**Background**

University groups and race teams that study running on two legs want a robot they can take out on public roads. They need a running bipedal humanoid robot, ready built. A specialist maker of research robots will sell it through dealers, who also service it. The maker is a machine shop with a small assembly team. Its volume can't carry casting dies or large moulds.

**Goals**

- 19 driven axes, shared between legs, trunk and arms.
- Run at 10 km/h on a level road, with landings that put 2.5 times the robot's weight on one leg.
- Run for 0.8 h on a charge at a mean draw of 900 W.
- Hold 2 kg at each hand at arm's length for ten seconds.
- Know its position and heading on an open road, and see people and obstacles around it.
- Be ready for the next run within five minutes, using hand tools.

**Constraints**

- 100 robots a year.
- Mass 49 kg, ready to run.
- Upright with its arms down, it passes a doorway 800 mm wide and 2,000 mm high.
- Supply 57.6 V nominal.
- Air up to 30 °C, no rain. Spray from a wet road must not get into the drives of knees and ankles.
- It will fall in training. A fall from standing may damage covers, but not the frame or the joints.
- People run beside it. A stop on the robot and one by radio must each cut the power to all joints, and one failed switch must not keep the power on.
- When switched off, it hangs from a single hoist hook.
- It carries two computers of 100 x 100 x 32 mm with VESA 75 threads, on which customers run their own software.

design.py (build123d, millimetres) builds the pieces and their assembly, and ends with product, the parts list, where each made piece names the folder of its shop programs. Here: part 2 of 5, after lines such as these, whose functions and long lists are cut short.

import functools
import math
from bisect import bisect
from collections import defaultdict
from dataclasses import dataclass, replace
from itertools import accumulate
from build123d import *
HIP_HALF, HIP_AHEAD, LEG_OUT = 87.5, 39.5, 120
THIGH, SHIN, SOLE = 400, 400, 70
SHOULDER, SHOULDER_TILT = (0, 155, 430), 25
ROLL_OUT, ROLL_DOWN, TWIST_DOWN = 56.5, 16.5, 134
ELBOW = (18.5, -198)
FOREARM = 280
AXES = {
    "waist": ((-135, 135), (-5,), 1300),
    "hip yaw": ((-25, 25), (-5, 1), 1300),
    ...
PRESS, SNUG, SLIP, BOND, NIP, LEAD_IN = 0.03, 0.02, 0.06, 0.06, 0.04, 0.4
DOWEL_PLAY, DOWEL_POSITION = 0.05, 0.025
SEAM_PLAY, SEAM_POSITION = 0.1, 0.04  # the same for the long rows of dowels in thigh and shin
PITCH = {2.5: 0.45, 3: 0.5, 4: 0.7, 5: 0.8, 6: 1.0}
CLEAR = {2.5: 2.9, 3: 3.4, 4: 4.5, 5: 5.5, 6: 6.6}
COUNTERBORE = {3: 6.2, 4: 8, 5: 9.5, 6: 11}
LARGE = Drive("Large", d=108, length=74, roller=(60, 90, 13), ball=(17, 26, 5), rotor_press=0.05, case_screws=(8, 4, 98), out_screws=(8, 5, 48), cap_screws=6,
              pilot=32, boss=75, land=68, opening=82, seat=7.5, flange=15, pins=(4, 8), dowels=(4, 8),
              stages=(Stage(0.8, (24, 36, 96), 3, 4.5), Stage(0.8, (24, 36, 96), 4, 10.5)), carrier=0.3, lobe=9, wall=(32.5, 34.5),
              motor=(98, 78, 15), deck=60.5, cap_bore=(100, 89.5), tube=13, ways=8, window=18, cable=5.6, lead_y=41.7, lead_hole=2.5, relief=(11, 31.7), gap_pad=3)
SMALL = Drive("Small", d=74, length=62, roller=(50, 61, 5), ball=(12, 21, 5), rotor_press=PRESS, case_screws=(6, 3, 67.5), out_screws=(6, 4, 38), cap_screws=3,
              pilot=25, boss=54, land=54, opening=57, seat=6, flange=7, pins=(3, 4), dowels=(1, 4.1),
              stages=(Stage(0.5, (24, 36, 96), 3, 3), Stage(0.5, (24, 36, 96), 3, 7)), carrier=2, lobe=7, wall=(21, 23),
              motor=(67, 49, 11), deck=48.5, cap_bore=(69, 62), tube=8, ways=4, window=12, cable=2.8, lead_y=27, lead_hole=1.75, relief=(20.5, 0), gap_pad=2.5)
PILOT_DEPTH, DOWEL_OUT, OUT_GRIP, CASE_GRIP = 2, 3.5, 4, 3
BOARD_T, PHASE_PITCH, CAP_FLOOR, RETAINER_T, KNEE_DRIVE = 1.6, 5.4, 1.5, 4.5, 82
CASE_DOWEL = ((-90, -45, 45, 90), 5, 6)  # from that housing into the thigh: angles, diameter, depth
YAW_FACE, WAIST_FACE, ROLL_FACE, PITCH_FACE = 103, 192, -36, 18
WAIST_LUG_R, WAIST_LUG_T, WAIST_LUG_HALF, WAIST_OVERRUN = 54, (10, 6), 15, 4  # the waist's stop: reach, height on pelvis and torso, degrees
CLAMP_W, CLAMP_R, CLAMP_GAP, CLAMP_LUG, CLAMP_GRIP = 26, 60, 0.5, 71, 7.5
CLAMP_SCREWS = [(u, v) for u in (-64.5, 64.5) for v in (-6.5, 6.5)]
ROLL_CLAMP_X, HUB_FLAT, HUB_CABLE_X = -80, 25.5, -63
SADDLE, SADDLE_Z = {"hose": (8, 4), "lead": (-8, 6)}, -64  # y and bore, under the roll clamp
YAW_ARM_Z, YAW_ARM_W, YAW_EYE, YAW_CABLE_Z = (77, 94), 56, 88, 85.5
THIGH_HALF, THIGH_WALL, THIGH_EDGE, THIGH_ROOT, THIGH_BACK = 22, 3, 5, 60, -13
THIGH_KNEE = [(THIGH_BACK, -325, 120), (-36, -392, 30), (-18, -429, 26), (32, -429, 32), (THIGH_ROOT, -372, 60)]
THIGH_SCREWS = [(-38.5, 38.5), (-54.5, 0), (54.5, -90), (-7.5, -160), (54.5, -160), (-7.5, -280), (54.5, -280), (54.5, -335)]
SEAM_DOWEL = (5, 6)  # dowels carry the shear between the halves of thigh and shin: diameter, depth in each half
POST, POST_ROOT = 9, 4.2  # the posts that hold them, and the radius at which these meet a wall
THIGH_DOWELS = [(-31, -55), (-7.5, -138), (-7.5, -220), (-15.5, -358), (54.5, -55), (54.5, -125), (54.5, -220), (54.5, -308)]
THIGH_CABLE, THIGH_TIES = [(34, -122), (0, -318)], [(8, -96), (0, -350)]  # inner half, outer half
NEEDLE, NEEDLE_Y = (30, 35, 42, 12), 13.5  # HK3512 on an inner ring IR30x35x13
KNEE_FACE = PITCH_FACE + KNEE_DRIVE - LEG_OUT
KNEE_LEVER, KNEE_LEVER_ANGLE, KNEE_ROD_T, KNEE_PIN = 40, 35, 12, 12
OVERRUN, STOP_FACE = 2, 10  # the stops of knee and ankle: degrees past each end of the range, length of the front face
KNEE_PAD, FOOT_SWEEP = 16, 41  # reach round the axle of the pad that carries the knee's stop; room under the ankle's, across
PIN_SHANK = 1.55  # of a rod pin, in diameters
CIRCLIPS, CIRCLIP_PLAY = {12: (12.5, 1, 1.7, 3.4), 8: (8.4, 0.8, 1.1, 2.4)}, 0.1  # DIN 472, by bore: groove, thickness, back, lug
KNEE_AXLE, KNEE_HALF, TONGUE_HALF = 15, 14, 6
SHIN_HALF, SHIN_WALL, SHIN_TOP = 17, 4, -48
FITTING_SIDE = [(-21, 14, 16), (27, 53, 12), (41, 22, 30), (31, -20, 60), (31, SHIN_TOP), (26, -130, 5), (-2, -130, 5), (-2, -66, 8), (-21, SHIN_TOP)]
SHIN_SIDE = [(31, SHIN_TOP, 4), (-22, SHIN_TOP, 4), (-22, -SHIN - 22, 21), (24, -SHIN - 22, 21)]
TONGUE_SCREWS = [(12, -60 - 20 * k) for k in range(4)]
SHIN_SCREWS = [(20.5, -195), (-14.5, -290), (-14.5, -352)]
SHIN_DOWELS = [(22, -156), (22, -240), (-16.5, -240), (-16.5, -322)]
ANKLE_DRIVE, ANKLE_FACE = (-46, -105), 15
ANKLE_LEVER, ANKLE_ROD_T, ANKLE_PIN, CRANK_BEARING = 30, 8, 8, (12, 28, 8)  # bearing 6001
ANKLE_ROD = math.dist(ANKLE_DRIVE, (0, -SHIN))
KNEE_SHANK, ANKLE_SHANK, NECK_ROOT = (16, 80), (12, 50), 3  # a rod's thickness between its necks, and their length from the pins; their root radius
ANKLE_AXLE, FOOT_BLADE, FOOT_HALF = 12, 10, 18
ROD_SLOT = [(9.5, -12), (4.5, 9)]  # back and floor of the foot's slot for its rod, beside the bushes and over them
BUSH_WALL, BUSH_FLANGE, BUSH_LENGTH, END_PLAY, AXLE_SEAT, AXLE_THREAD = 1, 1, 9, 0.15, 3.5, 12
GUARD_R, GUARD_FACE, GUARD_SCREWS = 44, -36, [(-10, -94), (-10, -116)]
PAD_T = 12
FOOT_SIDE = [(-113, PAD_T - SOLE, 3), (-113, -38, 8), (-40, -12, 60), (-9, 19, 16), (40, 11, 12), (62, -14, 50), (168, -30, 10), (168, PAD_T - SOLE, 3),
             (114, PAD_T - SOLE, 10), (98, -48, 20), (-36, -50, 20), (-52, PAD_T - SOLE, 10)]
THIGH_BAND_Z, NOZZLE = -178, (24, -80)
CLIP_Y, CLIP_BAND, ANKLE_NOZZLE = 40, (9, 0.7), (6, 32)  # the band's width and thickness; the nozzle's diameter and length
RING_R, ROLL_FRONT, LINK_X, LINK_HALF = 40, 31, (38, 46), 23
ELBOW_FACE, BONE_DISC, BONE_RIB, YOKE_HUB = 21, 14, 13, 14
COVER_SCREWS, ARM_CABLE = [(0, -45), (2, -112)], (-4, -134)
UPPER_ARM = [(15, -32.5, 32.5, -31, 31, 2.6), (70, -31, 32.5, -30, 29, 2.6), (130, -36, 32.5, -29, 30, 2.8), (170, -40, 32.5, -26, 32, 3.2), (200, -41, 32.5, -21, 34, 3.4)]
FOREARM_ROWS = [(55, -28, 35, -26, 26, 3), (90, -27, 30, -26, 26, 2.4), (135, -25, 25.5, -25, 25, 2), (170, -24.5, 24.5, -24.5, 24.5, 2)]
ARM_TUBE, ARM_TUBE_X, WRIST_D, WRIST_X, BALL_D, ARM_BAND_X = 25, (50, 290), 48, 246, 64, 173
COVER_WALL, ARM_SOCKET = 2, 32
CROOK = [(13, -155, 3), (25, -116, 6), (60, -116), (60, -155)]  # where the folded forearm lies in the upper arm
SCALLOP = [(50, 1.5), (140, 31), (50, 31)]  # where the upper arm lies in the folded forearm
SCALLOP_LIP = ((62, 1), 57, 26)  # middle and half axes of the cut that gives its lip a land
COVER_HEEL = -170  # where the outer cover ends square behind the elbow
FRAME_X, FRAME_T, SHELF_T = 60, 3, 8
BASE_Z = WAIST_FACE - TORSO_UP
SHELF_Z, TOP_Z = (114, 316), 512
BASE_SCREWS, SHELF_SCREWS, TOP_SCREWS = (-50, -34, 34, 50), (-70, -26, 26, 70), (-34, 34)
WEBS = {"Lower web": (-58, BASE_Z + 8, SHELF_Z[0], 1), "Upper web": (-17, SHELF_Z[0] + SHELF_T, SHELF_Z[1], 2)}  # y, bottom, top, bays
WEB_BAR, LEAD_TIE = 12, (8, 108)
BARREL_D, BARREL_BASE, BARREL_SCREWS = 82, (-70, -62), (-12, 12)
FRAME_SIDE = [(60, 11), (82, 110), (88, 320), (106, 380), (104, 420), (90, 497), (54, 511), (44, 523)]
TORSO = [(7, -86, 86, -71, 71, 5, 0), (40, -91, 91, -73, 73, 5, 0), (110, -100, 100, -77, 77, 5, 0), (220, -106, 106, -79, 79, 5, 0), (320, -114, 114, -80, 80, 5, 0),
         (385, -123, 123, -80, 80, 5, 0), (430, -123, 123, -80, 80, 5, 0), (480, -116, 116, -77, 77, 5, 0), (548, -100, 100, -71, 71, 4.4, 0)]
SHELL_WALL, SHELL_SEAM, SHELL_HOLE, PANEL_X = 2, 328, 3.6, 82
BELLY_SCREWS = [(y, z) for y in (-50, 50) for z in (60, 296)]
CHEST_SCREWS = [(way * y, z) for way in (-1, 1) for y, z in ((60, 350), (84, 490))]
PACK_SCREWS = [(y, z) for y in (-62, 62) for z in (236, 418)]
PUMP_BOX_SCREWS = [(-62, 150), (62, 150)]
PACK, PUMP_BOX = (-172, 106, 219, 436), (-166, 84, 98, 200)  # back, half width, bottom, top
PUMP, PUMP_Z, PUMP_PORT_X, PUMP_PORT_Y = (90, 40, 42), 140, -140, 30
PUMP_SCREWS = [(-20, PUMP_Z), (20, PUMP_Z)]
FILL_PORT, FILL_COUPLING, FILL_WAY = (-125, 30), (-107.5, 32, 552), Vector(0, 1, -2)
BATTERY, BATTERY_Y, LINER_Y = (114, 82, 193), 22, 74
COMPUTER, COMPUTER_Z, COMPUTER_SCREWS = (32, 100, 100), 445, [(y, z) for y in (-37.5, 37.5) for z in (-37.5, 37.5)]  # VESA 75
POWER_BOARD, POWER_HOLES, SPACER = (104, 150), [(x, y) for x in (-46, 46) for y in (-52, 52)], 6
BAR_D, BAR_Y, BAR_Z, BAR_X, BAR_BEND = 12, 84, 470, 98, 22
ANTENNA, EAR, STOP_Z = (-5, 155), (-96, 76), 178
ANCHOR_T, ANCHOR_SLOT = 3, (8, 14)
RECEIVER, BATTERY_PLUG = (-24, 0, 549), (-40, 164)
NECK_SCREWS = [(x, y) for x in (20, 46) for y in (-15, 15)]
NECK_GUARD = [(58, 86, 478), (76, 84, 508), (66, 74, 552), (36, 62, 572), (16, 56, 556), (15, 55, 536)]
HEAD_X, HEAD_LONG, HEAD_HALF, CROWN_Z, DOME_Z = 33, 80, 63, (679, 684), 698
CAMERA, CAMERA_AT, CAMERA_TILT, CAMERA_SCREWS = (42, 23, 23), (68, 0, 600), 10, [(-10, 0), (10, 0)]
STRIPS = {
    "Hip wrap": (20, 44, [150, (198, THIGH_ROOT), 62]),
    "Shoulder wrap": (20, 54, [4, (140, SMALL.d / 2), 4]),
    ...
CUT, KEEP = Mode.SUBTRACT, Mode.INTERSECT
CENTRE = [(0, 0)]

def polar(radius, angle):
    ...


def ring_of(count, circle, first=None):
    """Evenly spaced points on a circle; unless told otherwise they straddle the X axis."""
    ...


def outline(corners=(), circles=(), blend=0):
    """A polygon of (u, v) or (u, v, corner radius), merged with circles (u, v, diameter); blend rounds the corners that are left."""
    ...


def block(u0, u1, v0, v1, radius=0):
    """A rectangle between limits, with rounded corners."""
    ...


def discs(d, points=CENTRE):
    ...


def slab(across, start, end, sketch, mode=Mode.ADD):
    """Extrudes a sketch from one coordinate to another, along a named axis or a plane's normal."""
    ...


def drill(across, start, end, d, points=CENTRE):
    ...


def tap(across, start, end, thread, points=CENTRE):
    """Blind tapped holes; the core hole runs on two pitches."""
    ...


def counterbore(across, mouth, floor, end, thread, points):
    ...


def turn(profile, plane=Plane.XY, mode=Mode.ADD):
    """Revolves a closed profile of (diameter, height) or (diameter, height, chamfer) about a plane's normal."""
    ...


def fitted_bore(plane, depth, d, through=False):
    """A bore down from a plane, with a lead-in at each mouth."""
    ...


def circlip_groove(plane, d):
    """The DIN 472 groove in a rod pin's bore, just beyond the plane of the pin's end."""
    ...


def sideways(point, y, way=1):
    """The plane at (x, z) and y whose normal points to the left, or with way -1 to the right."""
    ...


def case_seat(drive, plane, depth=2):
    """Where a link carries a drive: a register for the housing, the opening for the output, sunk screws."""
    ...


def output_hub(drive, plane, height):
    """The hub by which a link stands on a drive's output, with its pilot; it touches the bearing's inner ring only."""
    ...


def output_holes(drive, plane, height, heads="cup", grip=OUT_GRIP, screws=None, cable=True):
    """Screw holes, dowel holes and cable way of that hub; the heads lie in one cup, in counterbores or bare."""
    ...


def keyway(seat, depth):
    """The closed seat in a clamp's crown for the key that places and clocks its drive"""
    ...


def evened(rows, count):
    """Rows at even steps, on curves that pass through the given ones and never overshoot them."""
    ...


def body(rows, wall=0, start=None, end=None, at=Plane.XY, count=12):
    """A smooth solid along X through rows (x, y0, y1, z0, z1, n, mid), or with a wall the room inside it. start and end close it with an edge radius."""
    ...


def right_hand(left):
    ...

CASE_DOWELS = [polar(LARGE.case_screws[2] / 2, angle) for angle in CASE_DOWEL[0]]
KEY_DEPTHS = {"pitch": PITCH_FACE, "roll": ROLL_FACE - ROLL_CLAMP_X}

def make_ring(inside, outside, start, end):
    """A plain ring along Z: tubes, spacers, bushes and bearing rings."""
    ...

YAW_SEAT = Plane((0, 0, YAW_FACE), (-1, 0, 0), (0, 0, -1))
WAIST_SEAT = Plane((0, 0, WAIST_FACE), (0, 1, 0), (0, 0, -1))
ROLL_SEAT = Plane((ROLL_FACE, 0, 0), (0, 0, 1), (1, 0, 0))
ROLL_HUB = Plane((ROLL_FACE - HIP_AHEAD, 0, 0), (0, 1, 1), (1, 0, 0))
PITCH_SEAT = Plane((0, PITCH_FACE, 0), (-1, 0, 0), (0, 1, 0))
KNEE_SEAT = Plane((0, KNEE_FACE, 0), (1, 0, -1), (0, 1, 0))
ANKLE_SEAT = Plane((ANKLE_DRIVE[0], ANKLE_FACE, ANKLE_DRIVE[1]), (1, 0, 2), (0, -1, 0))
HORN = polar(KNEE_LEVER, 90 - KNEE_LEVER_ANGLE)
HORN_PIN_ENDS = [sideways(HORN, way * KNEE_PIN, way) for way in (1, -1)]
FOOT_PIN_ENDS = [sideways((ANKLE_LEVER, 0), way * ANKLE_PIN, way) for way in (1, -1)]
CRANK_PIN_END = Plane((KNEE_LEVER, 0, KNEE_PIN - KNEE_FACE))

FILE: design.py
def half_clamp(plane, lug, crown=()):
    """Half a ring about the plane's normal, on the side of its Y axis, with a lug at each end."""
    shape = outline([(-CLAMP_LUG, -lug), (CLAMP_LUG, -lug), (CLAMP_LUG, lug), *crown, (-CLAMP_LUG, lug)], [(0, 0, 2 * CLAMP_R)], blend=3.2)
    slab(plane, -CLAMP_W / 2, CLAMP_W / 2, shape & block(-80, 80, CLAMP_GAP, 100))


def make_clamp_cap():
    with BuildPart() as cap:
        half_clamp(Plane.XZ, 14)
        drill("y", -CLAMP_W, CLAMP_W, LARGE.d)
        counterbore("z", 40, CLAMP_GRIP, 0, 5, CLAMP_SCREWS)
        drill("z", CLAMP_R + 1, LARGE.d / 2 - 1, 3)
    return cap.part


def make_saddle():
    """Screwed under the roll clamp's cap; the knee's lead and the hose are pushed into it through slits."""
    with BuildPart() as saddle:
        slab("x", -6, 6, block(-14, 14, SADDLE_Z - 5.5, 3 - CLAMP_R, 3))
        drill("x", -6, 6, 2 * CLAMP_R)
        for y, d in SADDLE.values():
            drill("x", -6, 6, d, [(y, SADDLE_Z)])
            slab("x", -6, 6, block(y - d / 3, y + d / 3, SADDLE_Z, 0), CUT)
        counterbore("z", SADDLE_Z - 6, -CLAMP_R - 3, 5 - CLAMP_R, 3, CENTRE)
    return saddle.part


def make_yaw_bracket():
    """Reaches back and down from the yaw output to a clamp round the roll drive."""
    (low, high), back, front = YAW_ARM_Z, ROLL_CLAMP_X - CLAMP_W / 2, ROLL_CLAMP_X + CLAMP_W / 2
    half = YAW_ARM_W / 2
    with BuildPart() as bracket:
        slab("z", 57, high, outline([(back - 20, -half), (0, -half), (0, half), (back - 20, half)], [(0, 0, YAW_EYE)], blend=12))
        slab("y", -50, 50, outline([(50, low), (-14, low, 30), (-56, 57), (back, 57), (back, 72), (front + 4, high, 20), (50, high)]), KEEP)
        half_clamp(Plane.YZ.offset(ROLL_CLAMP_X), 16, crown=[(61, 16), (52, 44), (half + 4, 70), (-half - 4, 70), (-52, 44), (-61, 16)])
        drill("x", back, front, LARGE.d)
        keyway(ROLL_SEAT, KEY_DEPTHS["roll"])
        output_hub(LARGE, YAW_SEAT, YAW_FACE - high)
        output_holes(LARGE, YAW_SEAT, YAW_FACE - 60)
        slab("z", YAW_CABLE_Z - 6.5, high, block(back - 10, front + 4, -10, 10, 3.2), CUT)
        drill("x", back, -20, 12, [(0, YAW_CABLE_Z)])
        tap("z", CLAMP_GAP, 10.5, 5, [(ROLL_CLAMP_X + v, u) for u, v in CLAMP_SCREWS])
    return bracket.part


def make_hip_ring():
    """Stands on the roll output and clamps the pitch drive; the flats on its hub let the knee drive's collar and plug pass."""
    face, clear = ROLL_FACE - HIP_AHEAD, LARGE.d / 2 + 1.5
    with BuildPart() as ring:
        half_clamp(Plane((0, 0, 0), (0, 0, 1), (0, -1, 0)), 16, crown=[(61, 16), (56, 36), (39, clear + 3), (-39, clear + 3), (-56, 36), (-61, 16)])
        slab("y", -CLAMP_W, CLAMP_W, block(-clear, -100, -80, 80), CUT)
        output_hub(LARGE, ROLL_HUB, -face - clear)
        drill("y", -CLAMP_W, CLAMP_W, LARGE.d)
        for way in (1, -1):
            slab("y", way * HUB_FLAT, way * 50, block(face + RETAINER_T + 0.5, 0, -50, 50), CUT)
        output_holes(LARGE, ROLL_HUB, -face - 30, heads="sunk", cable=False)
        drill("x", face - PILOT_DEPTH, HUB_CABLE_X + 4.5, 24)
        drill("y", -50, 50, 7.5, [(HUB_CABLE_X, 0)])
        keyway(PITCH_SEAT, KEY_DEPTHS["pitch"])
        tap("x", -CLAMP_GAP, -10.5, 5, [(v, u) for u, v in CLAMP_SCREWS])
    return ring.part


def post_roots(sketch, posts):
    """The corners in which round posts meet a wall."""
    return [v for v in sketch.vertices() if any(abs(math.dist((v.X, v.Y), p) - POST / 2) < 0.01 for p in posts)
            and len({round(e.radius, 1) if e.geom_type == GeomType.CIRCLE else 0 for e in sketch.edges() if v in e.vertices()}) == 2]


def stop_wedge(axis_name, pivot, side, k):
    """Nose, tip and far end of a joint's stop; the moving link's two faces beside its corner k meet it, each just past one end of the range"""
    before, corner, after = (Vector(side[k + step][:2]) for step in (-1, 0, 1))
    least, most = AXES[axis_name][0]
    front, back = (Axis(corner, end - corner).located(Pos(*pivot) * Rot(0, 0, -angle)) for end, angle in ((after, least - OVERRUN), (before, most + OVERRUN)))
    tip = front.intersect(back)
    return [(p.X, p.Y) for p in (tip + front.direction * STOP_FACE, tip, tip + back.direction * 60)]


KNEE_STOP, ANKLE_STOP = stop_wedge("knee", (0, -THIGH), FITTING_SIDE, 0), stop_wedge("ankle", (0, -SHIN), FOOT_SIDE, 3)


@functools.cache
def thigh_sketches():
    """The thigh's outline, and the room inside it, which opens at the knee; there the back wall ends in the knee's stop."""
    def root(radius, back):
        x, z = polar(radius, 210)
        return [(radius, 0), (x, z), (back, z - (back - x) * math.tan(math.radians(60)), 160 - radius)]

    side = outline(root(THIGH_ROOT, THIGH_BACK) + THIGH_KNEE, [(0, 0, 2 * THIGH_ROOT)])
    front, back = THIGH_ROOT - THIGH_WALL, THIGH_BACK + THIGH_WALL
    inside = [*root(front, back), (back, KNEE_STOP[0][1] + STOP_FACE, 6), *KNEE_STOP, (-60, -450), (80, -450), (80, -352), (front, -352)]
    posts = THIGH_SCREWS + THIGH_DOWELS
    with BuildSketch() as room:
        add(outline(inside, [(0, 0, 2 * front)]))
        add(discs(POST, posts), mode=CUT)
        fillet(post_roots(room, posts), POST_ROOT)
    return side, room.sketch


def axle_seat(point, way, inside, outside, axle, thread):
    """A blind seat for a pivot's axle, and the hole for the screw that draws it in."""
    fitted_bore(sideways(point, way * inside, -way), AXLE_SEAT, axle)
    drill("y", way * inside, way * outside, CLEAR[thread], [point])


def seam_holes(way, points, pressed):
    """A half's blind holes for the dowels, which are pressed into one half and slide into the other."""
    d, depth = SEAM_DOWEL
    drill("y", 0, way * (depth if pressed else depth + 1), d if pressed else d + SEAM_PLAY, points)


def thigh_shell(way):
    """What both halves share; way is 1 for the outer one."""
    side, room = thigh_sketches()
    boss = KNEE_HALF + BUSH_FLANGE + END_PLAY
    nose, _, far = KNEE_STOP
    pad = outline([far, nose, (30, -THIGH - KNEE_PAD, KNEE_PAD), (far[0], -THIGH - KNEE_PAD)])
    with BuildPart() as shell:
        slab("y", 0, way * THIGH_HALF, side)
        fillet(shell.faces().sort_by(Axis.Y)[-1 if way > 0 else 0].edges(), THIGH_EDGE)
        slab("y", 0, way * boss, room, CUT)
        slab("y", 0, way * (THIGH_HALF - THIGH_WALL), room - pad, CUT)
        axle_seat((0, -THIGH), way, boss, THIGH_HALF, KNEE_AXLE, 5)
        seam_holes(way, THIGH_DOWELS, pressed=way < 0)
        drill("y", 0, way * THIGH_HALF, 12, [THIGH_CABLE[way > 0]])
        x, z = THIGH_TIES[way > 0]
        drill("y", 0, way * THIGH_HALF, CLEAR[3], [(x + k, z) if way > 0 else (x, z + k) for k in (-4.5, 4.5)])
    return shell.part


@functools.cache
def make_thigh_inner():
    with BuildPart() as shell:
        add(thigh_shell(-1))
        slab("y", THIGH_WALL - THIGH_HALF, KNEE_FACE + LARGE.seat, (thigh_sketches()[1] & block(-100, 100, 100, -125))
             - outline([(THIGH_BACK + THIGH_WALL, -62, 8), (THIGH_ROOT - THIGH_WALL, -62, 8), (THIGH_ROOT - THIGH_WALL, -200), (THIGH_BACK + THIGH_WALL, -200)]))
        case_seat(LARGE, KNEE_SEAT)
        drill(KNEE_SEAT, 0, LARGE.seat, CASE_DOWEL[1] + DOWEL_PLAY, CASE_DOWELS)
        tap("y", 0, -8, 3, THIGH_SCREWS)
        drill("y", 0, -THIGH_HALF, 5, [NOZZLE])
    return shell.part


@functools.cache
def make_thigh_outer():
    """Its boss, under the hip's pad, holds the knee crank's second bearing."""
    _, race, outside, width = NEEDLE
    floor = NEEDLE_Y + width
    with BuildPart() as shell:
        add(thigh_shell(1))
        counterbore("y", THIGH_HALF, THIGH_HALF - 3.5, 0, 3, THIGH_SCREWS)
        slab("y", NEEDLE_Y, floor + 2.5, discs(outside + 10))
        fitted_bore(sideways((0, 0), NEEDLE_Y, -1), width, outside - PRESS)
        drill("y", floor, floor + 1, race + 3)
    return shell.part


def make_crank(drive, lever, pin, rod, middle, journal, width):
    """A slotted crank on a drive's output, with a journal for a second bearing; the rod lies at height middle and leaves toward Y"""
    eye, low, high, hub = 1.25 * pin, middle - rod / 2 - 0.5, middle + rod / 2 + 0.5, drive.land / 2
    top, slant = high + pin / 2, math.degrees(math.acos((hub - eye) / lever))
    (u, v), (x, y) = polar(hub, slant), polar(eye, slant)
    with BuildPart() as crank:
        output_hub(replace(drive, boss=drive.land), Plane.XY, drive.seat + 0.5)
        with BuildSketch(Plane.XY.offset(drive.seat + 0.5)):
            with BuildLine():
                ThreePointArc((u, v), (-hub, 0), (u, -v))
                Line((u, -v), (lever + x, -y))
                ThreePointArc((lever + x, -y), (lever + eye, 0), (lever + x, y))
                Line((lever + x, y), (u, v))
            make_face()
        extrude(amount=top - drive.seat - 0.5)
        slab("z", low, high, block(-60, 60, -pin - 1.5, 60), CUT)
        # beside the pin the slot goes right through, so that the web ends blunt
        slab("y", -hub, 0, block(lever - pin / 3, 80, low, high, rod / 2 + 0.2), CUT)
        end = top + 0.5 + width
        turn([(0, top), (journal + 2.5, top), (journal + 2.5, top + 0.5), (journal, top + 0.5), (journal, end, LEAD_IN), (0, end)])
        output_holes(drive, Plane.XY, top, heads="sunk", cable=False)
        fitted_bore(Plane((lever, 0, top)), top - drive.seat - 0.5, pin)
    return crank.part


@functools.cache
def make_knee_crank():
    boss = KNEE_HALF - KNEE_PIN
    with BuildPart() as crank:
        add(make_crank(LARGE, KNEE_LEVER, KNEE_PIN, KNEE_ROD_T, -KNEE_FACE, NEEDLE[0] + SNUG, NEEDLE[3] + 1))
        drill("z", OUT_GRIP, 60, NEEDLE[0] - 10)
        slab(CRANK_PIN_END, 0, boss, discs(KNEE_PIN + 6))
        fitted_bore(CRANK_PIN_END.offset(boss), boss, KNEE_PIN)
        circlip_groove(CRANK_PIN_END, KNEE_PIN)
    return crank.part


@functools.cache
def make_ankle_crank():
    return right_hand(make_crank(SMALL, ANKLE_LEVER, ANKLE_PIN, ANKLE_ROD_T, ANKLE_FACE, *CRANK_BEARING[::2]))


def make_rod(length, pin, thickness, width, shank_t, neck):
    """A push rod from the origin down Z, widest in the middle, with a bushed eye at each end; its shank is necked down to enter the slots"""
    eyes, half = [(0, 0), (0, -length)], shank_t / 2
    with BuildPart() as rod:
        edge = [(width / 2, 0), (0.6 * width, -length / 2), (width / 2, -length)]
        shank = [(-x, z) for x, z in edge] + edge[::-1]
        slab("y", -half, half, outline(shank, [(*eye, 2 * pin) for eye in eyes], blend=20))
        for _, z in eyes:
            for way in (1, -1):
                slab("x", -width, width, block(way * thickness / 2, way * shank_t, z - neck, z + neck, NECK_ROOT), CUT)
        for eye in eyes:
            fitted_bore(sideways(eye, thickness / 2), thickness, pin + 2)
    return rod.part


def make_knee_rod():
    return make_rod(THIGH, KNEE_PIN, KNEE_ROD_T, 14, *KNEE_SHANK)


def make_ankle_rod():
    return make_rod(ANKLE_ROD, ANKLE_PIN, ANKLE_ROD_T, 10, *ANKLE_SHANK)


def make_knee_fitting():
    """The bare fork at the top of the shin: knee pivot, horn for the rod, and a tongue between the shin's halves."""
    with BuildPart() as fitting:
        slab("y", -KNEE_HALF, KNEE_HALF, outline(FITTING_SIDE))
        for way in (1, -1):
            slab("y", way * TONGUE_HALF, way * KNEE_HALF, block(-40, 50, SHIN_TOP, -140), CUT)
        slab("y", -KNEE_ROD_T / 2 - 0.5, KNEE_ROD_T / 2 + 0.5, block(-40, 60, -13, 70), CUT)
        fitted_bore(sideways((0, 0), KNEE_HALF), 2 * KNEE_HALF, KNEE_AXLE + 2 * BUSH_WALL, through=True)
        fitted_bore(sideways(HORN, KNEE_HALF), 2 * KNEE_HALF, KNEE_PIN, through=True)
        for end in HORN_PIN_ENDS:
            circlip_groove(end, KNEE_PIN)
        drill("y", -KNEE_HALF, KNEE_HALF, 6.2, TONGUE_SCREWS)
    return fitting.part


@functools.cache
def shin_ribs():
    """The front one and the back one, with their posts; the back one ends in the ankle's stop."""
    with BuildSketch() as ribs:
        add(outline([(40, -146), (25, -146), (24, -184, 6), (15, -188, 4), (15, -202, 4), (23, -206, 6), (22.5, -250), (40, -250)]))
        add(outline([(-30, -205), (-18.5, -205), (-18.5, -278, 6), (-9, -283, 4), (-9, -297, 4), (-18.5, -302, 6), (-18.5, -340, 6),
                     (-9, -345, 4), (-9, ANKLE_STOP[0][1] + STOP_FACE, 6), *ANKLE_STOP]))
        add(discs(FOOT_SWEEP, [(0, -SHIN)]), mode=CUT)
        add(discs(POST, SHIN_DOWELS))
        fillet(post_roots(ribs, SHIN_DOWELS), POST_ROOT)
    return ribs.sketch


def shin_half(way, side):
    """A side wall with a pad for the tongue, a rib down the back, a shorter one at the front and posts; below that one the front stays open."""
    inside, boss = way * (SHIN_HALF - SHIN_WALL), FOOT_BLADE + BUSH_FLANGE + END_PLAY
    with BuildPart() as half:
        slab("y", inside, way * SHIN_HALF, side)
        chamfer(half.faces().sort_by(Axis.Y)[-1 if way > 0 else 0].edges(), 1.5)
        slab("y", inside, way * TONGUE_HALF, side & block(-3, 50, 0, -132, 5))
        slab("y", inside, 0, side & shin_ribs())
        seam_holes(way, SHIN_DOWELS, pressed=way > 0)
        slab("y", inside, way * boss, discs(26, [(0, -SHIN)]))
        axle_seat((0, -SHIN), way, boss, SHIN_HALF, ANKLE_AXLE, 5)
    return half.part


@functools.cache
def make_shin_outer():
    side = outline(SHIN_SIDE, [(*ANKLE_DRIVE, 2 * RING_R + 2)], blend=8)
    with BuildPart() as shin:
        add(shin_half(1, side))
        slab("y", ANKLE_FACE - SMALL.seat, SHIN_HALF - SHIN_WALL, side & outline([(-100, 0), (50, 0), (50, -132), (-4, -132, 6), (-30, -160), (-100, -160)]))
        case_seat(SMALL, ANKLE_SEAT)
        drill("y", 0, SHIN_HALF, 6, TONGUE_SCREWS)
        tap("y", 0, 10, 4, SHIN_SCREWS)
    return shin.part


@functools.cache
def make_shin_inner():
    """Its lug, under the guard, holds the ankle crank's second bearing."""
    (x, z), back, (_, outside, width) = ANKLE_DRIVE, SHIN_SIDE[1][0], CRANK_BEARING
    lug = [(back, z + 20, 5), (x - 20, z + 20, 19), (x - 20, z - 20, 19), (back, z - 20, 5)]
    side = outline(SHIN_SIDE[:2] + lug + SHIN_SIDE[2:])
    with BuildPart() as shin:
        add(shin_half(-1, side))
        slab("y", SHIN_WALL - SHIN_HALF, width - SHIN_HALF, side & block(-80, 50, 0, -132))
        fitted_bore(sideways(ANKLE_DRIVE, width - SHIN_HALF), width, outside + SNUG)
        counterbore("y", -SHIN_HALF, 6.5 - SHIN_HALF, 0, 6, TONGUE_SCREWS)
        counterbore("y", -SHIN_HALF, 4.5 - SHIN_HALF, 0, 4, SHIN_SCREWS)
        drill("y", -SHIN_HALF, width - SHIN_HALF, 3, GUARD_SCREWS)
    return shin.part


@functools.cache
def make_crank_guard():
    x, z = ANKLE_DRIVE
    with BuildPart() as guard:
        slab("y", GUARD_FACE, SHIN_HALF, discs(2 * GUARD_R, [ANKLE_DRIVE]))
        slab("y", GUARD_FACE, GUARD_FACE + 2.5, outline([(x - 38, z), (x - 44, z - 98), (x + 8, z - 98), (x + 8, z)], [(x, z, 2 * GUARD_R)], blend=4))
        with BuildSketch() as room:
            add(discs(2 * GUARD_R - 5, [ANKLE_DRIVE]) & block(-100, -15, 0, -200))
            fillet(room.vertices().group_by(Axis.X)[-1], 8)
        slab("y", GUARD_FACE + 2.5, SHIN_HALF, room.sketch, CUT)
        slab("y", -SHIN_HALF, SHIN_HALF, block(x + 7, 20, 0, -200), CUT)
        counterbore("y", GUARD_FACE, -SHIN_HALF - 3, 0, 3, GUARD_SCREWS)
    return guard.part


def make_foot():
    """A narrow blade with a wider sole beam, pocketed from both sides."""
    with BuildPart() as foot:
        slab("y", -FOOT_HALF, FOOT_HALF, outline(FOOT_SIDE))
        for way in (1, -1):
            slab("y", way * FOOT_BLADE, way * FOOT_HALF, outline([(-130, -28), (-100, -51, 12), (-56, -51, 20), (-38, -44, 30), (100, -42, 20), (122, -48, 8), (140, -10), (0, 60)]), CUT)
            slab("y", way * 3, way * FOOT_HALF, outline([(-104, -43, 3.5), (-22, -7, 5), (-10, -38, 5)]), CUT)
            slab("y", way * 3, way * FOOT_HALF, outline([(-2, -39, 4), (-4, -18, 4), (60, -19, 30), (114, -27, 3.5), (114, -38, 3.5)]), CUT)
        for back, floor in ROD_SLOT:
            slab("z", floor, 30, block(back, 70, -ANKLE_ROD_T / 2 - 0.5, ANKLE_ROD_T / 2 + 0.5, 4.2), CUT)
        fitted_bore(sideways((0, 0), FOOT_BLADE), 2 * FOOT_BLADE, ANKLE_AXLE + 2 * BUSH_WALL, through=True)
        fitted_bore(sideways((ANKLE_LEVER, 0), FOOT_BLADE), 2 * FOOT_BLADE, ANKLE_PIN, through=True)
        for end in FOOT_PIN_ENDS:
            circlip_groove(end, ANKLE_PIN)
    return foot.part


def make_axle(d, half):
    """Lies along Z; a screw at each end draws the fork's cheek onto it"""
    end = half + BUSH_FLANGE + END_PLAY + AXLE_SEAT
    with BuildPart() as axle:
        turn([(5 - PITCH[5], -end), (d - 0.04, -end, LEAD_IN), (d - 0.04, end, LEAD_IN), (5 - PITCH[5], end)])
        for way in (1, -1):
            drill("z", way * end, way * (end - AXLE_THREAD), 5)
    return axle.part


def make_knee_axle():
    return make_axle(KNEE_AXLE, KNEE_HALF)


def make_ankle_axle():
    return make_axle(ANKLE_AXLE, FOOT_BLADE)


def make_flanged_bush(bore):
    outside, length = bore + 2 * BUSH_WALL + PRESS, BUSH_LENGTH - BUSH_FLANGE
    with BuildPart() as bush:
        turn([(bore, BUSH_FLANGE), (bore + 8, BUSH_FLANGE), (bore + 8, 0), (outside, 0), (outside, -length, 0.3), (bore, -length)])
    return bush.part


def make_pin(d, length, edge=None):
    with BuildPart() as pin:
        turn([(0, 0), (d, 0, edge or d / 10), (d, length, edge or d / 10), (0, length)])
    return pin.part


def make_rod_pin(d):
    """Runs f7 in the rod's bush and the far cheek; only its head, p6, is pressed into the near cheek"""
    shank, head = d - PRESS, d + SNUG
    with BuildPart() as pin:
        turn([(0, 0), (shank, 0, LEAD_IN), (shank, PIN_SHANK * d), (head, PIN_SHANK * d), (head, 2 * d, LEAD_IN), (0, 2 * d)])
    return pin.part


def make_circlip(d):
    """DIN 472, as it sits in its groove."""
    groove, thickness, back, lug = CIRCLIPS[d]
    with BuildPart() as ring:
        with BuildSketch():
            Circle(groove / 2)
            Circle(groove / 2 - back, mode=CUT)
            Rectangle(d, d, align=Align.MIN, mode=CUT)
            with PolarLocations((d - lug) / 2, 2, angular_range=180):
                Circle(lug / 2)
                Circle(d / 16, mode=CUT)
        extrude(amount=thickness)
    return ring.part


def make_sole_pad(sizes):
    _, length, width = sizes
    with BuildPart() as pad:
        slab("z", 0, PAD_T, block(-length / 2, length / 2, -width / 2, width / 2, 6))
    return pad.part


def make_nozzle():
    """A banjo misting nozzle with an M5 stud; a hose is pushed into each side, and it sprays along X"""
    with BuildPart() as nozzle:
        turn([(0, -3), (5, -3), (5, 0), (10, 0), (10, 12, 1), (0, 12)])
        turn([(0, 0), (6, 0), (6, 9, 1), (0.3, 9), (0.3, 7), (0, 7)], Plane((0, 0, 7), z_dir=(1, 0, 0)))
    return nozzle.part


def make_ankle_nozzle():
    """Lies along the ankle drive, whose axis is Z, and wets it; the hose is pushed into its side."""
    d, length = ANKLE_NOZZLE
    with BuildPart() as nozzle:
        turn([(0, -14), (d, -14, 0.6), (d, length - 20), (d - 2, length - 18), (d - 2, length - 14, 0.6), (0, length - 14)], Plane(((SMALL.d + d) / 2, 0, 0)))
    return nozzle.part


def make_hose_clip():
    """A worm-drive band round the ankle drive and its nozzle."""
    (width, thickness), drum, nozzle = CLIP_BAND, SMALL.d / 2, ANKLE_NOZZLE[0] / 2
    slant = math.degrees(math.acos((drum - nozzle) / (drum + nozzle)))
    worm = Plane((*polar(drum + 4, 180), 0), z_dir=(0, 1, 0))
    with BuildPart() as clip:
        slab(worm, -11, 11, discs(7))
        slab(worm, -7, 7, block(-width / 2, width / 2, -width / 2, width / 2, 3))
        for grow, mode in ((thickness, Mode.ADD), (0, CUT)):
            (u, v), (x, y), far = polar(drum + grow, slant), polar(nozzle + grow, slant), drum + nozzle
            with BuildSketch():
                with BuildLine():
                    ThreePointArc((u, v), (-drum - grow, 0), (u, -v))
                    Line((u, -v), (far + x, -y))
                    ThreePointArc((far + x, -y), (far + nozzle + grow, 0), (far + x, y))
                    Line((far + x, y), (u, v))
                make_face()
            extrude(amount=width / 2, both=True, mode=mode)
    return clip.part


# ======== Arms ========

SHOULDER_HUB = Plane((0, 0, 0), (0, 0, 1), (0, 1, 0))
SHOULDER_FRAME = Pos(SHOULDER) * Rot(SHOULDER_TILT, 0, 0)
ARM_ROLL_SEAT = Plane((ROLL_FRONT, ROLL_OUT, -ROLL_DOWN), (0, 0, 1), (1, 0, 0))
ARM_ROLL_HUB = Plane((ROLL_FRONT, 0, 0), (0, 0, 1), (1, 0, 0))
TWIST_SEAT = Plane((0, 0, -TWIST_DOWN), (*polar(1, -60), 0), (0, 0, -1))
TWIST_HUB = Plane((0, 0, 0), (1, 0, 0), (0, 0, -1))
BONE_SCREWS = [(u, v) for u, v in ring_of(*SMALL.out_screws[::2]) if v > -15]  # the rib stands in the sixth one's place
ELBOW_SEAT = Plane((ELBOW[0], ELBOW_FACE, ELBOW[1]), (-1, 0, 3), (0, 1, 0))

ELBOW_HUB = sideways((0, 0), ELBOW_FACE)


@functools.cache
def make_shoulder_bracket():
    """Stands on the shoulder pitch output and carries the roll drive."""
    half, back, front = SMALL.boss / 2, ROLL_FRONT - 2, ROLL_FRONT + SMALL.seat
    with BuildPart() as bracket:
        output_hub(SMALL, SHOULDER_HUB, 14)
        slab("y", 7, 14, block(0, front, -half, half))
        slab("x", back, front, outline([(7, half), (24, half, 30), (ROLL_OUT + 4, RING_R - ROLL_DOWN - 0.3), (ROLL_OUT - 27, -ROLL_DOWN - 29.3), (14, -half, 8), (7, -half)],
                                       [(ROLL_OUT, -ROLL_DOWN, 2 * RING_R)]))
        output_holes(SMALL, SHOULDER_HUB, 14)
        slab("y", 7, 14, outline([(0, 0), (-8, 40), (-40, 20)]), CUT)
        case_seat(SMALL, ARM_ROLL_SEAT)
    return bracket.part


def make_shoulder_link():
    """Hangs from the shoulder roll output and carries the twist drive."""
    (back, front), half = LINK_X, SMALL.boss / 2
    bottom = -TWIST_DOWN - SMALL.seat
    with BuildPart() as link:
        output_hub(SMALL, ARM_ROLL_HUB, front - ROLL_FRONT)
        slab("x", back, front, outline([(-half, 0), (half, 0), (LINK_HALF, -70, 100), (LINK_HALF, bottom), (-LINK_HALF, bottom), (-LINK_HALF, -70, 100)]))
        slab("z", bottom, -TWIST_DOWN, outline([(0, -LINK_HALF), (front + 20, -LINK_HALF), (front + 20, LINK_HALF), (0, LINK_HALF)], [(0, 0, 2 * RING_R)], blend=5) & block(-50, front, -50, 50))
        for way in (1, -1):
            slab("z", -TWIST_DOWN, 2 - TWIST_DOWN, discs(2 * RING_R) & block(-50, 12, way * 30, way * 50))
        output_holes(SMALL, ARM_ROLL_HUB, front - ROLL_FRONT)
        slab("x", back + 2, front, block(-4.5, 4.5, -10, -84, 4.2), CUT)
        case_seat(SMALL, TWIST_SEAT)
    return link.part


@functools.cache
def make_arm_bone():
    """A ribbed web from the twist output down to the elbow drive"""
    outside, half = ELBOW_FACE + SMALL.seat, BONE_RIB / 2
    with BuildPart() as bone:
        output_hub(SMALL, TWIST_HUB, BONE_DISC)
        slab("z", -7, -BONE_DISC, outline([(-23, 14), (23, 14), (18, outside), (-18, outside)]))
        root = [(-13, -BONE_DISC, 4.2), (-40, -BONE_DISC), (-40, 20), (40, 20), (40, -BONE_DISC), (13, -BONE_DISC, 4.2)]
        web = outline([*root, (13, ELBOW[1]), (-13, ELBOW[1])], [(*ELBOW, 2 * RING_R)], blend=12)
        slab("y", ELBOW_FACE, outside, web & block(-60, 80, -BONE_DISC, -300))
        slab("y", ELBOW_FACE - 2, ELBOW_FACE, outline([(-half, -130), (half, -130), (half, ELBOW[1]), (-half, ELBOW[1])], [(*ELBOW, 2 * RING_R)], blend=5))
        rib = [(half, ELBOW[1]), (half, -BONE_DISC, 5.2), (12, -BONE_DISC), (12, 2 - BONE_DISC)]
        slab("y", 9, ELBOW_FACE, outline(rib + [(-x, *rest) for x, *rest in rib[::-1]]) - discs(SMALL.d + 7, [ELBOW]))
        output_holes(SMALL, TWIST_HUB, BONE_DISC, heads="bare", screws=BONE_SCREWS)
        case_seat(SMALL, ELBOW_SEAT)
        drill("y", 9, outside, 3, COVER_SCREWS)
    return bone.part


@functools.cache
def upper_arm_skin():
    """The upper arm, flowing into a barrel round the elbow drive."""
    down = Plane((0, 0, 0), (0, 0, -1), (1, 0, 0))
    inner, outer = ELBOW_FACE - SMALL.length - 1, ELBOW_FACE + SMALL.seat
    with BuildPart() as skin:
        add(body(UPPER_ARM, at=down))
        turn([(0, inner - COVER_WALL), (2 * RING_R + 5, inner - COVER_WALL, 4), (2 * RING_R + 5, outer), (0, outer)], sideways(ELBOW, 0))
        add(body(UPPER_ARM, COVER_WALL, at=down), mode=CUT)
        turn([(0, inner), (2 * RING_R + 1, inner, 3), (2 * RING_R + 1, 40), (0, 40)], sideways(ELBOW, 0), CUT)
        drill("y", outer - 0.5, 40, 124, [ELBOW])
        drill("y", ELBOW_FACE - 1, 40, 2 * RING_R + 8, [ELBOW])
        slab("y", -ARM_SOCKET / 2 - 1.5, 40, outline(CROOK), CUT)
    return skin.part


def barrel_share(gap):
    """What the inner cover keeps round the elbow, seen from the side."""
    return discs(2 * (RING_R + 6 + gap), [ELBOW]) + block(-60, 0, COVER_HEEL + gap, ELBOW[1])


@functools.cache
def make_arm_cover_inner():
    with BuildPart() as cover:
        add(upper_arm_skin())
        slab("y", 4, 50, block(-80, 100, 0, -300) - barrel_share(0), CUT)
        slab("y", ELBOW_FACE - 1, 50, barrel_share(0.5), CUT)
        slab("y", -29.8, 9, discs(10, COVER_SCREWS[:1]))
        slab("y", -32.8, 9, discs(10, COVER_SCREWS[1:]))
        counterbore("y", -50, 6, 9, 3, COVER_SCREWS)
        slab("y", -50, -25, block(ARM_CABLE[0] - 5, ARM_CABLE[0] + 5, ARM_CABLE[1] - 11, ARM_CABLE[1] + 11, 4.5), CUT)
    return cover.part


@functools.cache
def make_arm_cover_outer():
    outside = ELBOW_FACE + SMALL.seat
    with BuildPart() as cover:
        add(upper_arm_skin())
        slab("y", -60, 4.3, block(-80, 100, 0, -300), CUT)
        slab("y", 0, 50, barrel_share(0.5), CUT)
        slab("y", outside, outside + 4.5, discs(10, COVER_SCREWS))
        counterbore("y", 50, outside + 2, outside, 3, COVER_SCREWS)
    return cover.part


def make_forearm_yoke():
    """Reaches from the elbow output round the barrel to the forearm's tube."""
    inside, outside, end = ELBOW_FACE + 7, ELBOW_FACE + YOKE_HUB, FOREARM_ROWS[0][0]
    with BuildPart() as yoke:
        output_hub(SMALL, ELBOW_HUB, YOKE_HUB)
        slab("y", inside, outside, outline([(x, way * ARM_SOCKET / 2) for x, way in ((0, -1), (80, -1), (80, 1), (0, 1))], [(0, 0, SMALL.boss)], blend=15) & block(-40, end, -40, 40))
        slab("x", 46, end, block(0, outside, -ARM_SOCKET / 2, ARM_SOCKET / 2))
        slab("x", 46, 76, discs(ARM_SOCKET))
        fitted_bore(Plane.YZ.offset(76), 76 - ARM_TUBE_X[0], ARM_TUBE + 0.1)
        output_holes(SMALL, ELBOW_HUB, YOKE_HUB)
    return yoke.part


def make_forearm_tube():
    return make_ring(ARM_TUBE - 3, ARM_TUBE, *ARM_TUBE_X)


@functools.cache
def make_forearm_sleeve():
    neck = FOREARM_ROWS[-1][0]
    with BuildPart() as sleeve:
        add(body(FOREARM_ROWS))
        slab("x", neck, WRIST_X, discs(WRIST_D))
        add(body(FOREARM_ROWS, COVER_WALL + 0.5), mode=CUT)
        drill("x", neck, WRIST_X - 10, WRIST_D - 2 * COVER_WALL - 1)
        drill("x", neck, WRIST_X, ARM_TUBE + 0.3)
        slab("y", -40, 40, outline(SCALLOP), CUT)
        with BuildSketch(), Locations(SCALLOP_LIP[0]):
            Ellipse(*SCALLOP_LIP[1:])
        extrude(amount=SCALLOP[1][1], mode=CUT)
    return sleeve.part


def make_ball_hand():
    """A dimpled rubber ball with a cuff, bonded on the end of the forearm's tube."""
    with BuildPart() as hand:
        Sphere(BALL_D / 2)
        turn([(0, WRIST_X - FOREARM), (WRIST_D + 2, WRIST_X - FOREARM), (WRIST_D + 6, 0), (0, 0)])
        turn([(0, WRIST_X - FOREARM), (ARM_TUBE + 0.2, WRIST_X - FOREARM), (ARM_TUBE + 0.2, ARM_TUBE_X[1] - FOREARM), (0, ARM_TUBE_X[1] - FOREARM)], mode=CUT)
        for count, tilt in ((4, 22), (8, 48)):
            with Locations(*[Rot(0, 0, 360 * (k + 0.5) / count) * Rot(0, tilt, 0) * Pos(0, 0, BALL_D / 2 + 3.2) for k in range(count)]):
                Sphere(4, mode=CUT)
    return hand.part


# ======== Torso and head ========

def edge_taps(z, places):
    """Tapped holes in the front and back edges, for the screws through the frame's plates."""
    for way in (1, -1):
        tap("x", way * FRAME_X, way * (FRAME_X - 9), 4, [(y, z) for y in places])


def make_torso_base():
    """Carries the waist drive, whose face is z = 0. The lug under its back meets the pelvis's before the leads wind up."""
    lug = outline([(0, 0), polar(-WAIST_LUG_R, -WAIST_LUG_HALF), polar(-WAIST_LUG_R, WAIST_LUG_HALF)]) - discs(LARGE.opening)
    with BuildPart() as base:
        slab("z", -LARGE.seat, 8, block(-FRAME_X, FRAME_X, -62, 62, 6))
        case_seat(LARGE, WAIST_SEAT.offset(WAIST_FACE), 8)
        slab("z", -LARGE.seat, -LARGE.seat - WAIST_LUG_T[1], lug)
        edge_taps(3, BASE_SCREWS)
    return base.part


def make_shelf():
    with BuildPart() as shelf:
        slab("z", 0, SHELF_T, block(-FRAME_X, FRAME_X, -88, 88, 6))
        for y0, y1 in ((-74, -32), (-20, 20), (32, 74)):
            slab("z", 0, SHELF_T, block(-38, 38, y0, y1, 8), CUT)
        edge_taps(SHELF_T / 2, SHELF_SCREWS)
        drill("z", 0, SHELF_T, 3, POWER_HOLES)
        for way in (1, -1):
            tap("y", way * 88, way * 79, 4, [(0, SHELF_T / 2)])
    return shelf.part


def web_bars(name):
    """Heights of a web's cross bars, into whose ends its screws go."""
    _, bottom, top, bays = WEBS[name]
    return [bottom + WEB_BAR / 2 + 0.5 + k * (top - bottom - WEB_BAR - 1) / bays for k in range(bays + 1)]


def make_web(name):
    """A truss between the frame's plates, which keeps them from racking; drawn flat, with the robot's Z along Y."""
    bars, half, strut = web_bars(name), FRAME_X - 6, 5
    with BuildPart() as web:
        slab("z", 0, SHELF_T, block(-FRAME_X, FRAME_X, bars[0] - WEB_BAR / 2, bars[-1] + WEB_BAR / 2, 1))
        for k, (low, high) in enumerate(zip(bars, bars[1:])):
            x, low, high = half * (-1) ** k, low + 4, high - 4
            slab("z", 0, SHELF_T, outline([(-x, low + strut, 3), (x * 0.88, high, 3), (-x, high, 3)]), CUT)
            slab("z", 0, SHELF_T, outline([(x, high - strut, 3), (-x * 0.88, low, 3), (x, low, 3)]), CUT)
        edge_taps(SHELF_T / 2, bars)
    return web.part


def make_strap_anchor():
    """Screwed to an ear of the top plate; the strap is sewn round the bar beyond its slot."""
    (low, high), half = ANCHOR_SLOT, STRIPS["Lifting strap"][1] / 2 + 2
    with BuildPart() as anchor:
        slab("z", 0, ANCHOR_T, outline([(-12, 0, 8), (low, -half - 5, 6), (high + 7, -half - 5, 5), (high + 7, half + 5, 5), (low, half + 5, 6)]))
        slab("z", 0, ANCHOR_T, block(low, high, -half, half, 2), CUT)
        drill("z", 0, ANCHOR_T, CLEAR[5])
    return anchor.part


def make_top_plate():
    """Carries the head, an antenna on each wing and the lifting strap on two ears."""
    (x, y), (ear_x, ear_y) = ANTENNA, EAR
    half = [(FRAME_X, 44, 4), (x + 15, 70, 20), (x + 15, y + 11, 12), (x - 15, y + 11, 12), (x - 15, ear_y, 10), (ear_x - 10, ear_y, 3),
            (ear_x - 10, ear_y - 16, 3), (-FRAME_X, ear_y - 16, 4)]
    with BuildPart() as plate:
        slab("z", 0, SHELF_T, outline(half + [(u, -v, r) for u, v, r in half[::-1]]))
        edge_taps(SHELF_T / 2, TOP_SCREWS)
        drill("z", 0, SHELF_T, CLEAR[4], NECK_SCREWS)
        drill("z", 0, SHELF_T, CLEAR[5], [(x, y), (x, -y)])
        drill("z", 0, SHELF_T, 16, [(HEAD_X, 0), (RECEIVER[0] + 10, 0)])
        for way in (1, -1):
            tap("y", way * ear_y, way * (ear_y - 10), 5, [(ear_x, SHELF_T / 2)])
    return plate.part


def frame_screws():
    """(y, z) of the screws through the front and the back plate."""
    barrel = [(SHOULDER_FRAME * Pos(0, sum(BARREL_BASE) / 2, v)).position for v in BARREL_SCREWS]
    return ([(y, BASE_Z + 3) for y in BASE_SCREWS] + [(y, z + SHELF_T / 2) for z in SHELF_Z for y in SHELF_SCREWS]
            + [(y, TOP_Z + SHELF_T / 2) for y in TOP_SCREWS] + [(way * p.Y, p.Z) for p in barrel for way in (1, -1)]
            + [(WEBS[name][0], z) for name in WEBS for z in web_bars(name)])


def make_frame_plate():
    """The frame's front and back; drawn flat, with the robot's Y along X and its Z along Y."""
    with BuildPart() as plate:
        slab("z", 0, FRAME_T, outline(FRAME_SIDE + [(-u, v) for u, v in FRAME_SIDE[::-1]], blend=5))
        for half, low, high in ((38, 36, 102), (52, 134, 206), (44, 222, 304), (48, 334, 392), (28, 418, 472)):
            slab("z", 0, FRAME_T, block(-half, half, low, high, 12), CUT)
        drill("z", 0, FRAME_T, CLEAR[4], frame_screws() + [(y, COMPUTER_Z + z) for y, z in COMPUTER_SCREWS])
        drill("z", 0, FRAME_T, CLEAR[5], [(-BAR_Y, BAR_Z), (BAR_Y, BAR_Z)])
        drill("z", 0, FRAME_T, CLEAR[3], [(way * LEAD_TIE[0] + k, LEAD_TIE[1]) for way in (1, -1) for k in (-4.5, 4.5)])
        drill("z", 0, FRAME_T, 3, BELLY_SCREWS + CHEST_SCREWS + PACK_SCREWS + PUMP_BOX_SCREWS)
    return plate.part


def make_shoulder_barrel():
    """Holds a shoulder pitch drive out from the frame; drawn in that drive's frame."""
    back, front = BARREL_BASE
    with BuildPart() as barrel:
        slab("z", back, front, outline([(20, FRAME_X), (-20, FRAME_X), (-44, 16, 20), (-44, -16, 20), (-20, -FRAME_X), (20, -FRAME_X), (44, -16, 20), (44, 16, 20)]))
        turn([(0, front), (BARREL_D, front), (BARREL_D, SMALL.seat, 2), (0, SMALL.seat)])
        case_seat(SMALL, Plane.XY, -back)
        slab("z", back, -46, block(20, 60, -9, 9), CUT)
        for way in (1, -1):
            tap("y", way * FRAME_X, way * (FRAME_X - 9), 4, [(v, (back + front) / 2) for v in BARREL_SCREWS])
    return barrel.part


@functools.cache
def torso_body(wall=0):
    return body(TORSO, wall, start=5 + wall, end=26 + wall, at=Plane((0, 0, 0), (0, 0, 1), (1, 0, 0)), count=48)


def shell_posts(way, points, sunk=True):
    """Posts from the frame out to the shell, with the screw's hole."""
    frame = FRAME_X + FRAME_T
    for y, z in points:
        front, half = next((r[4], r[2]) for r in evened(TORSO, 120) if r[0] >= z)
        slab("x", way * frame, way * (front * (1 - (abs(y) / half) ** 5) ** 0.2 - 1.2), discs(11, [(y, z)]))
    drill("x", way * frame, way * 100, SHELL_HOLE, points)
    if sunk:
        drill("x", way * (frame + 4), way * 100, COUNTERBORE[3], points)


def make_belly_shell(way):
    """The torso's lower front (way 1) or back, open at the sides for the batteries."""
    with BuildPart() as shell:
        add(torso_body())
        slab("x", way * 60, way * PANEL_X, block(-70, 70, 160 if way > 0 else PUMP_BOX[2], 400, 10))
        add(torso_body(SHELL_WALL), mode=CUT)
        slab("x", way * 0.3, way * 100, block(-150, 150, 0, SHELL_SEAM - 0.3), KEEP)
        slab("z", 0, BASE_Z + 9, block(-FRAME_X - FRAME_T - 0.5, FRAME_X + FRAME_T + 0.5, -64.5, 64.5, 2), CUT)
        slab("y", -150, 150, block(-BATTERY[0] / 2 - 1, BATTERY[0] / 2 + 1, SHELF_Z[0] - 3, SHELF_Z[1] + 0.5, 2), CUT)
        shell_posts(way, BELLY_SCREWS)
        if way < 0:
            shell_posts(way, PUMP_BOX_SCREWS + PACK_SCREWS[::2], sunk=False)
            drill("x", -60, -100, 20, [(0, 184)])
            slab("x", -60, -100, block(-14, 14, -10, 72, 8), CUT)  # for the knees' leads
    return shell.part


def make_chest_shell(way):
    """The torso's upper front (way 1), with the vent and the two guards beside the neck, or its back."""
    with BuildPart() as shell:
        add(torso_body())
        slab("x", way * 60, way * PANEL_X, block(-70, 70, 300, 392 if way > 0 else 496, 10))
        slab("z", 530, RECEIVER[2], block(RECEIVER[0] - 19, RECEIVER[0] + 19, -52, 52, 4))
        for side in (1, -1) if way > 0 else ():
            path = Edge.make_spline([Vector(x, side * y, z) for x, y, z in NECK_GUARD])
            sweep(discs(22).moved(Plane(path @ 0, z_dir=path % 0).location), path)
        add(torso_body(SHELL_WALL), mode=CUT)
        slab("x", way * 0.3, way * 110, block(-150, 150, SHELL_SEAM + 0.3, 600), KEEP)
        for side in (1, -1):
            drill(Plane((0, side * SHOULDER[1], SHOULDER[2]), z_dir=(0, *polar(1, 90 - side * (90 - SHOULDER_TILT)))), -64, 0, BARREL_D + 8)
            slab("y", side * 60, side * 150, block(ANTENNA[0] - 16, ANTENNA[0] + 16, TOP_Z - 7, TOP_Z + SHELF_T + 1), CUT)
        shell_posts(way, CHEST_SCREWS)
        if way > 0:
            slab("z", TOP_Z + SHELF_T - 1, 600, block(-10, 60, -25, 25, 5), CUT)
            drill("x", 50, 100, BAR_D + 1, [(-BAR_Y, BAR_Z), (BAR_Y, BAR_Z)])
            for z in range(482, 520, 7):
                slab("x", 60, 100, block(-44, 44, z, z + 3.5, 1.5), CUT)
            slab("x", 60, 100, block(-36, 36, 438, 443, 2), CUT)
            drill("x", FRAME_X + FRAME_T + 7, 100, 9, CHEST_SCREWS[1::2])
        else:
            shell_posts(way, PACK_SCREWS[1::2], sunk=False)
            slab("z", 530, 560, block(-24, 0, -9, 9), CUT)
            for side in (1, -1):
                slab("x", -30, -100, block(side * (EAR[1] - 17), side * (EAR[1] + 1), TOP_Z - 1, TOP_Z + SHELF_T + 1), CUT)
                slab("y", side * 80, side * 150, block(-50, -28, SHELL_SEAM - 10, SHELL_SEAM + 30, 6), CUT)
    return shell.part


def back_box(sizes, screws, edge):
    """A cup that closes against the back shells, on posts for its screws."""
    back, half, low, high = sizes
    with BuildPart() as box:
        slab("x", back, -PANEL_X, block(-half, half, low, high, edge + 6))
        fillet(box.faces().sort_by(Axis.X)[0].edges(), edge)
        offset(amount=-COVER_WALL, openings=box.faces().sort_by(Axis.X)[-1])
        slab("x", back + 1, -PANEL_X, discs(11, screws))
        counterbore("x", back, -PANEL_X - 2, -PANEL_X, 3, screws)
    return box.part


def make_back_pack():
    with BuildPart() as pack:
        add(back_box(PACK, PACK_SCREWS, 16))
        slab("x", PACK[0] - 1, PACK[0] + 22, block(-51, 51, PACK[3] - 17, PACK[3] - 9, 2), CUT)
        drill("z", PACK[2], PACK[2] + COVER_WALL, 12, [(PUMP_PORT_X, 0)])
        drill("z", PACK[3], PACK[3] - COVER_WALL, 18, [FILL_PORT])
    return pack.part


def make_pump_box():
    """The stop button stands on its back, proud of all round it"""
    with BuildPart() as box:
        add(back_box(PUMP_BOX, PUMP_BOX_SCREWS, 6))
        drill("x", PUMP_BOX[0], PUMP_BOX[0] + COVER_WALL, CLEAR[3], PUMP_SCREWS)
        drill("x", PUMP_BOX[0], PUMP_BOX[0] + COVER_WALL, 16.4, [(0, STOP_Z)])
        drill("z", PUMP_BOX[3], PUMP_BOX[3] - COVER_WALL, 12, [(PUMP_PORT_X, 0)])
        drill("z", PUMP_BOX[2], PUMP_BOX[2] + COVER_WALL, 14, [(PUMP_PORT_X - 3, way * PUMP_PORT_Y) for way in (1, -1)])
    return box.part


def make_chest_bar():
    frame = FRAME_X + FRAME_T
    with BuildPart() as bar:
        with BuildLine():
            FilletPolyline((frame, -BAR_Y), (BAR_X, -BAR_Y), (BAR_X, BAR_Y), (frame, BAR_Y), radius=BAR_BEND)
        with BuildSketch(Plane((frame, -BAR_Y, 0), z_dir=(1, 0, 0))):
            Circle(BAR_D / 2)
        sweep()
        tap("x", frame, frame + 10, 5, [(-BAR_Y, 0), (BAR_Y, 0)])
    return bar.part


CAMERA_SEAT = Plane(Pos(CAMERA_AT) * Rot(0, CAMERA_TILT, 0) * Plane.YZ.location)


def head_outline(grow):
    with BuildSketch() as sketch:
        with Locations((HEAD_X, 0)):
            Ellipse(HEAD_LONG + grow, HEAD_HALF + grow)
    return sketch.sketch
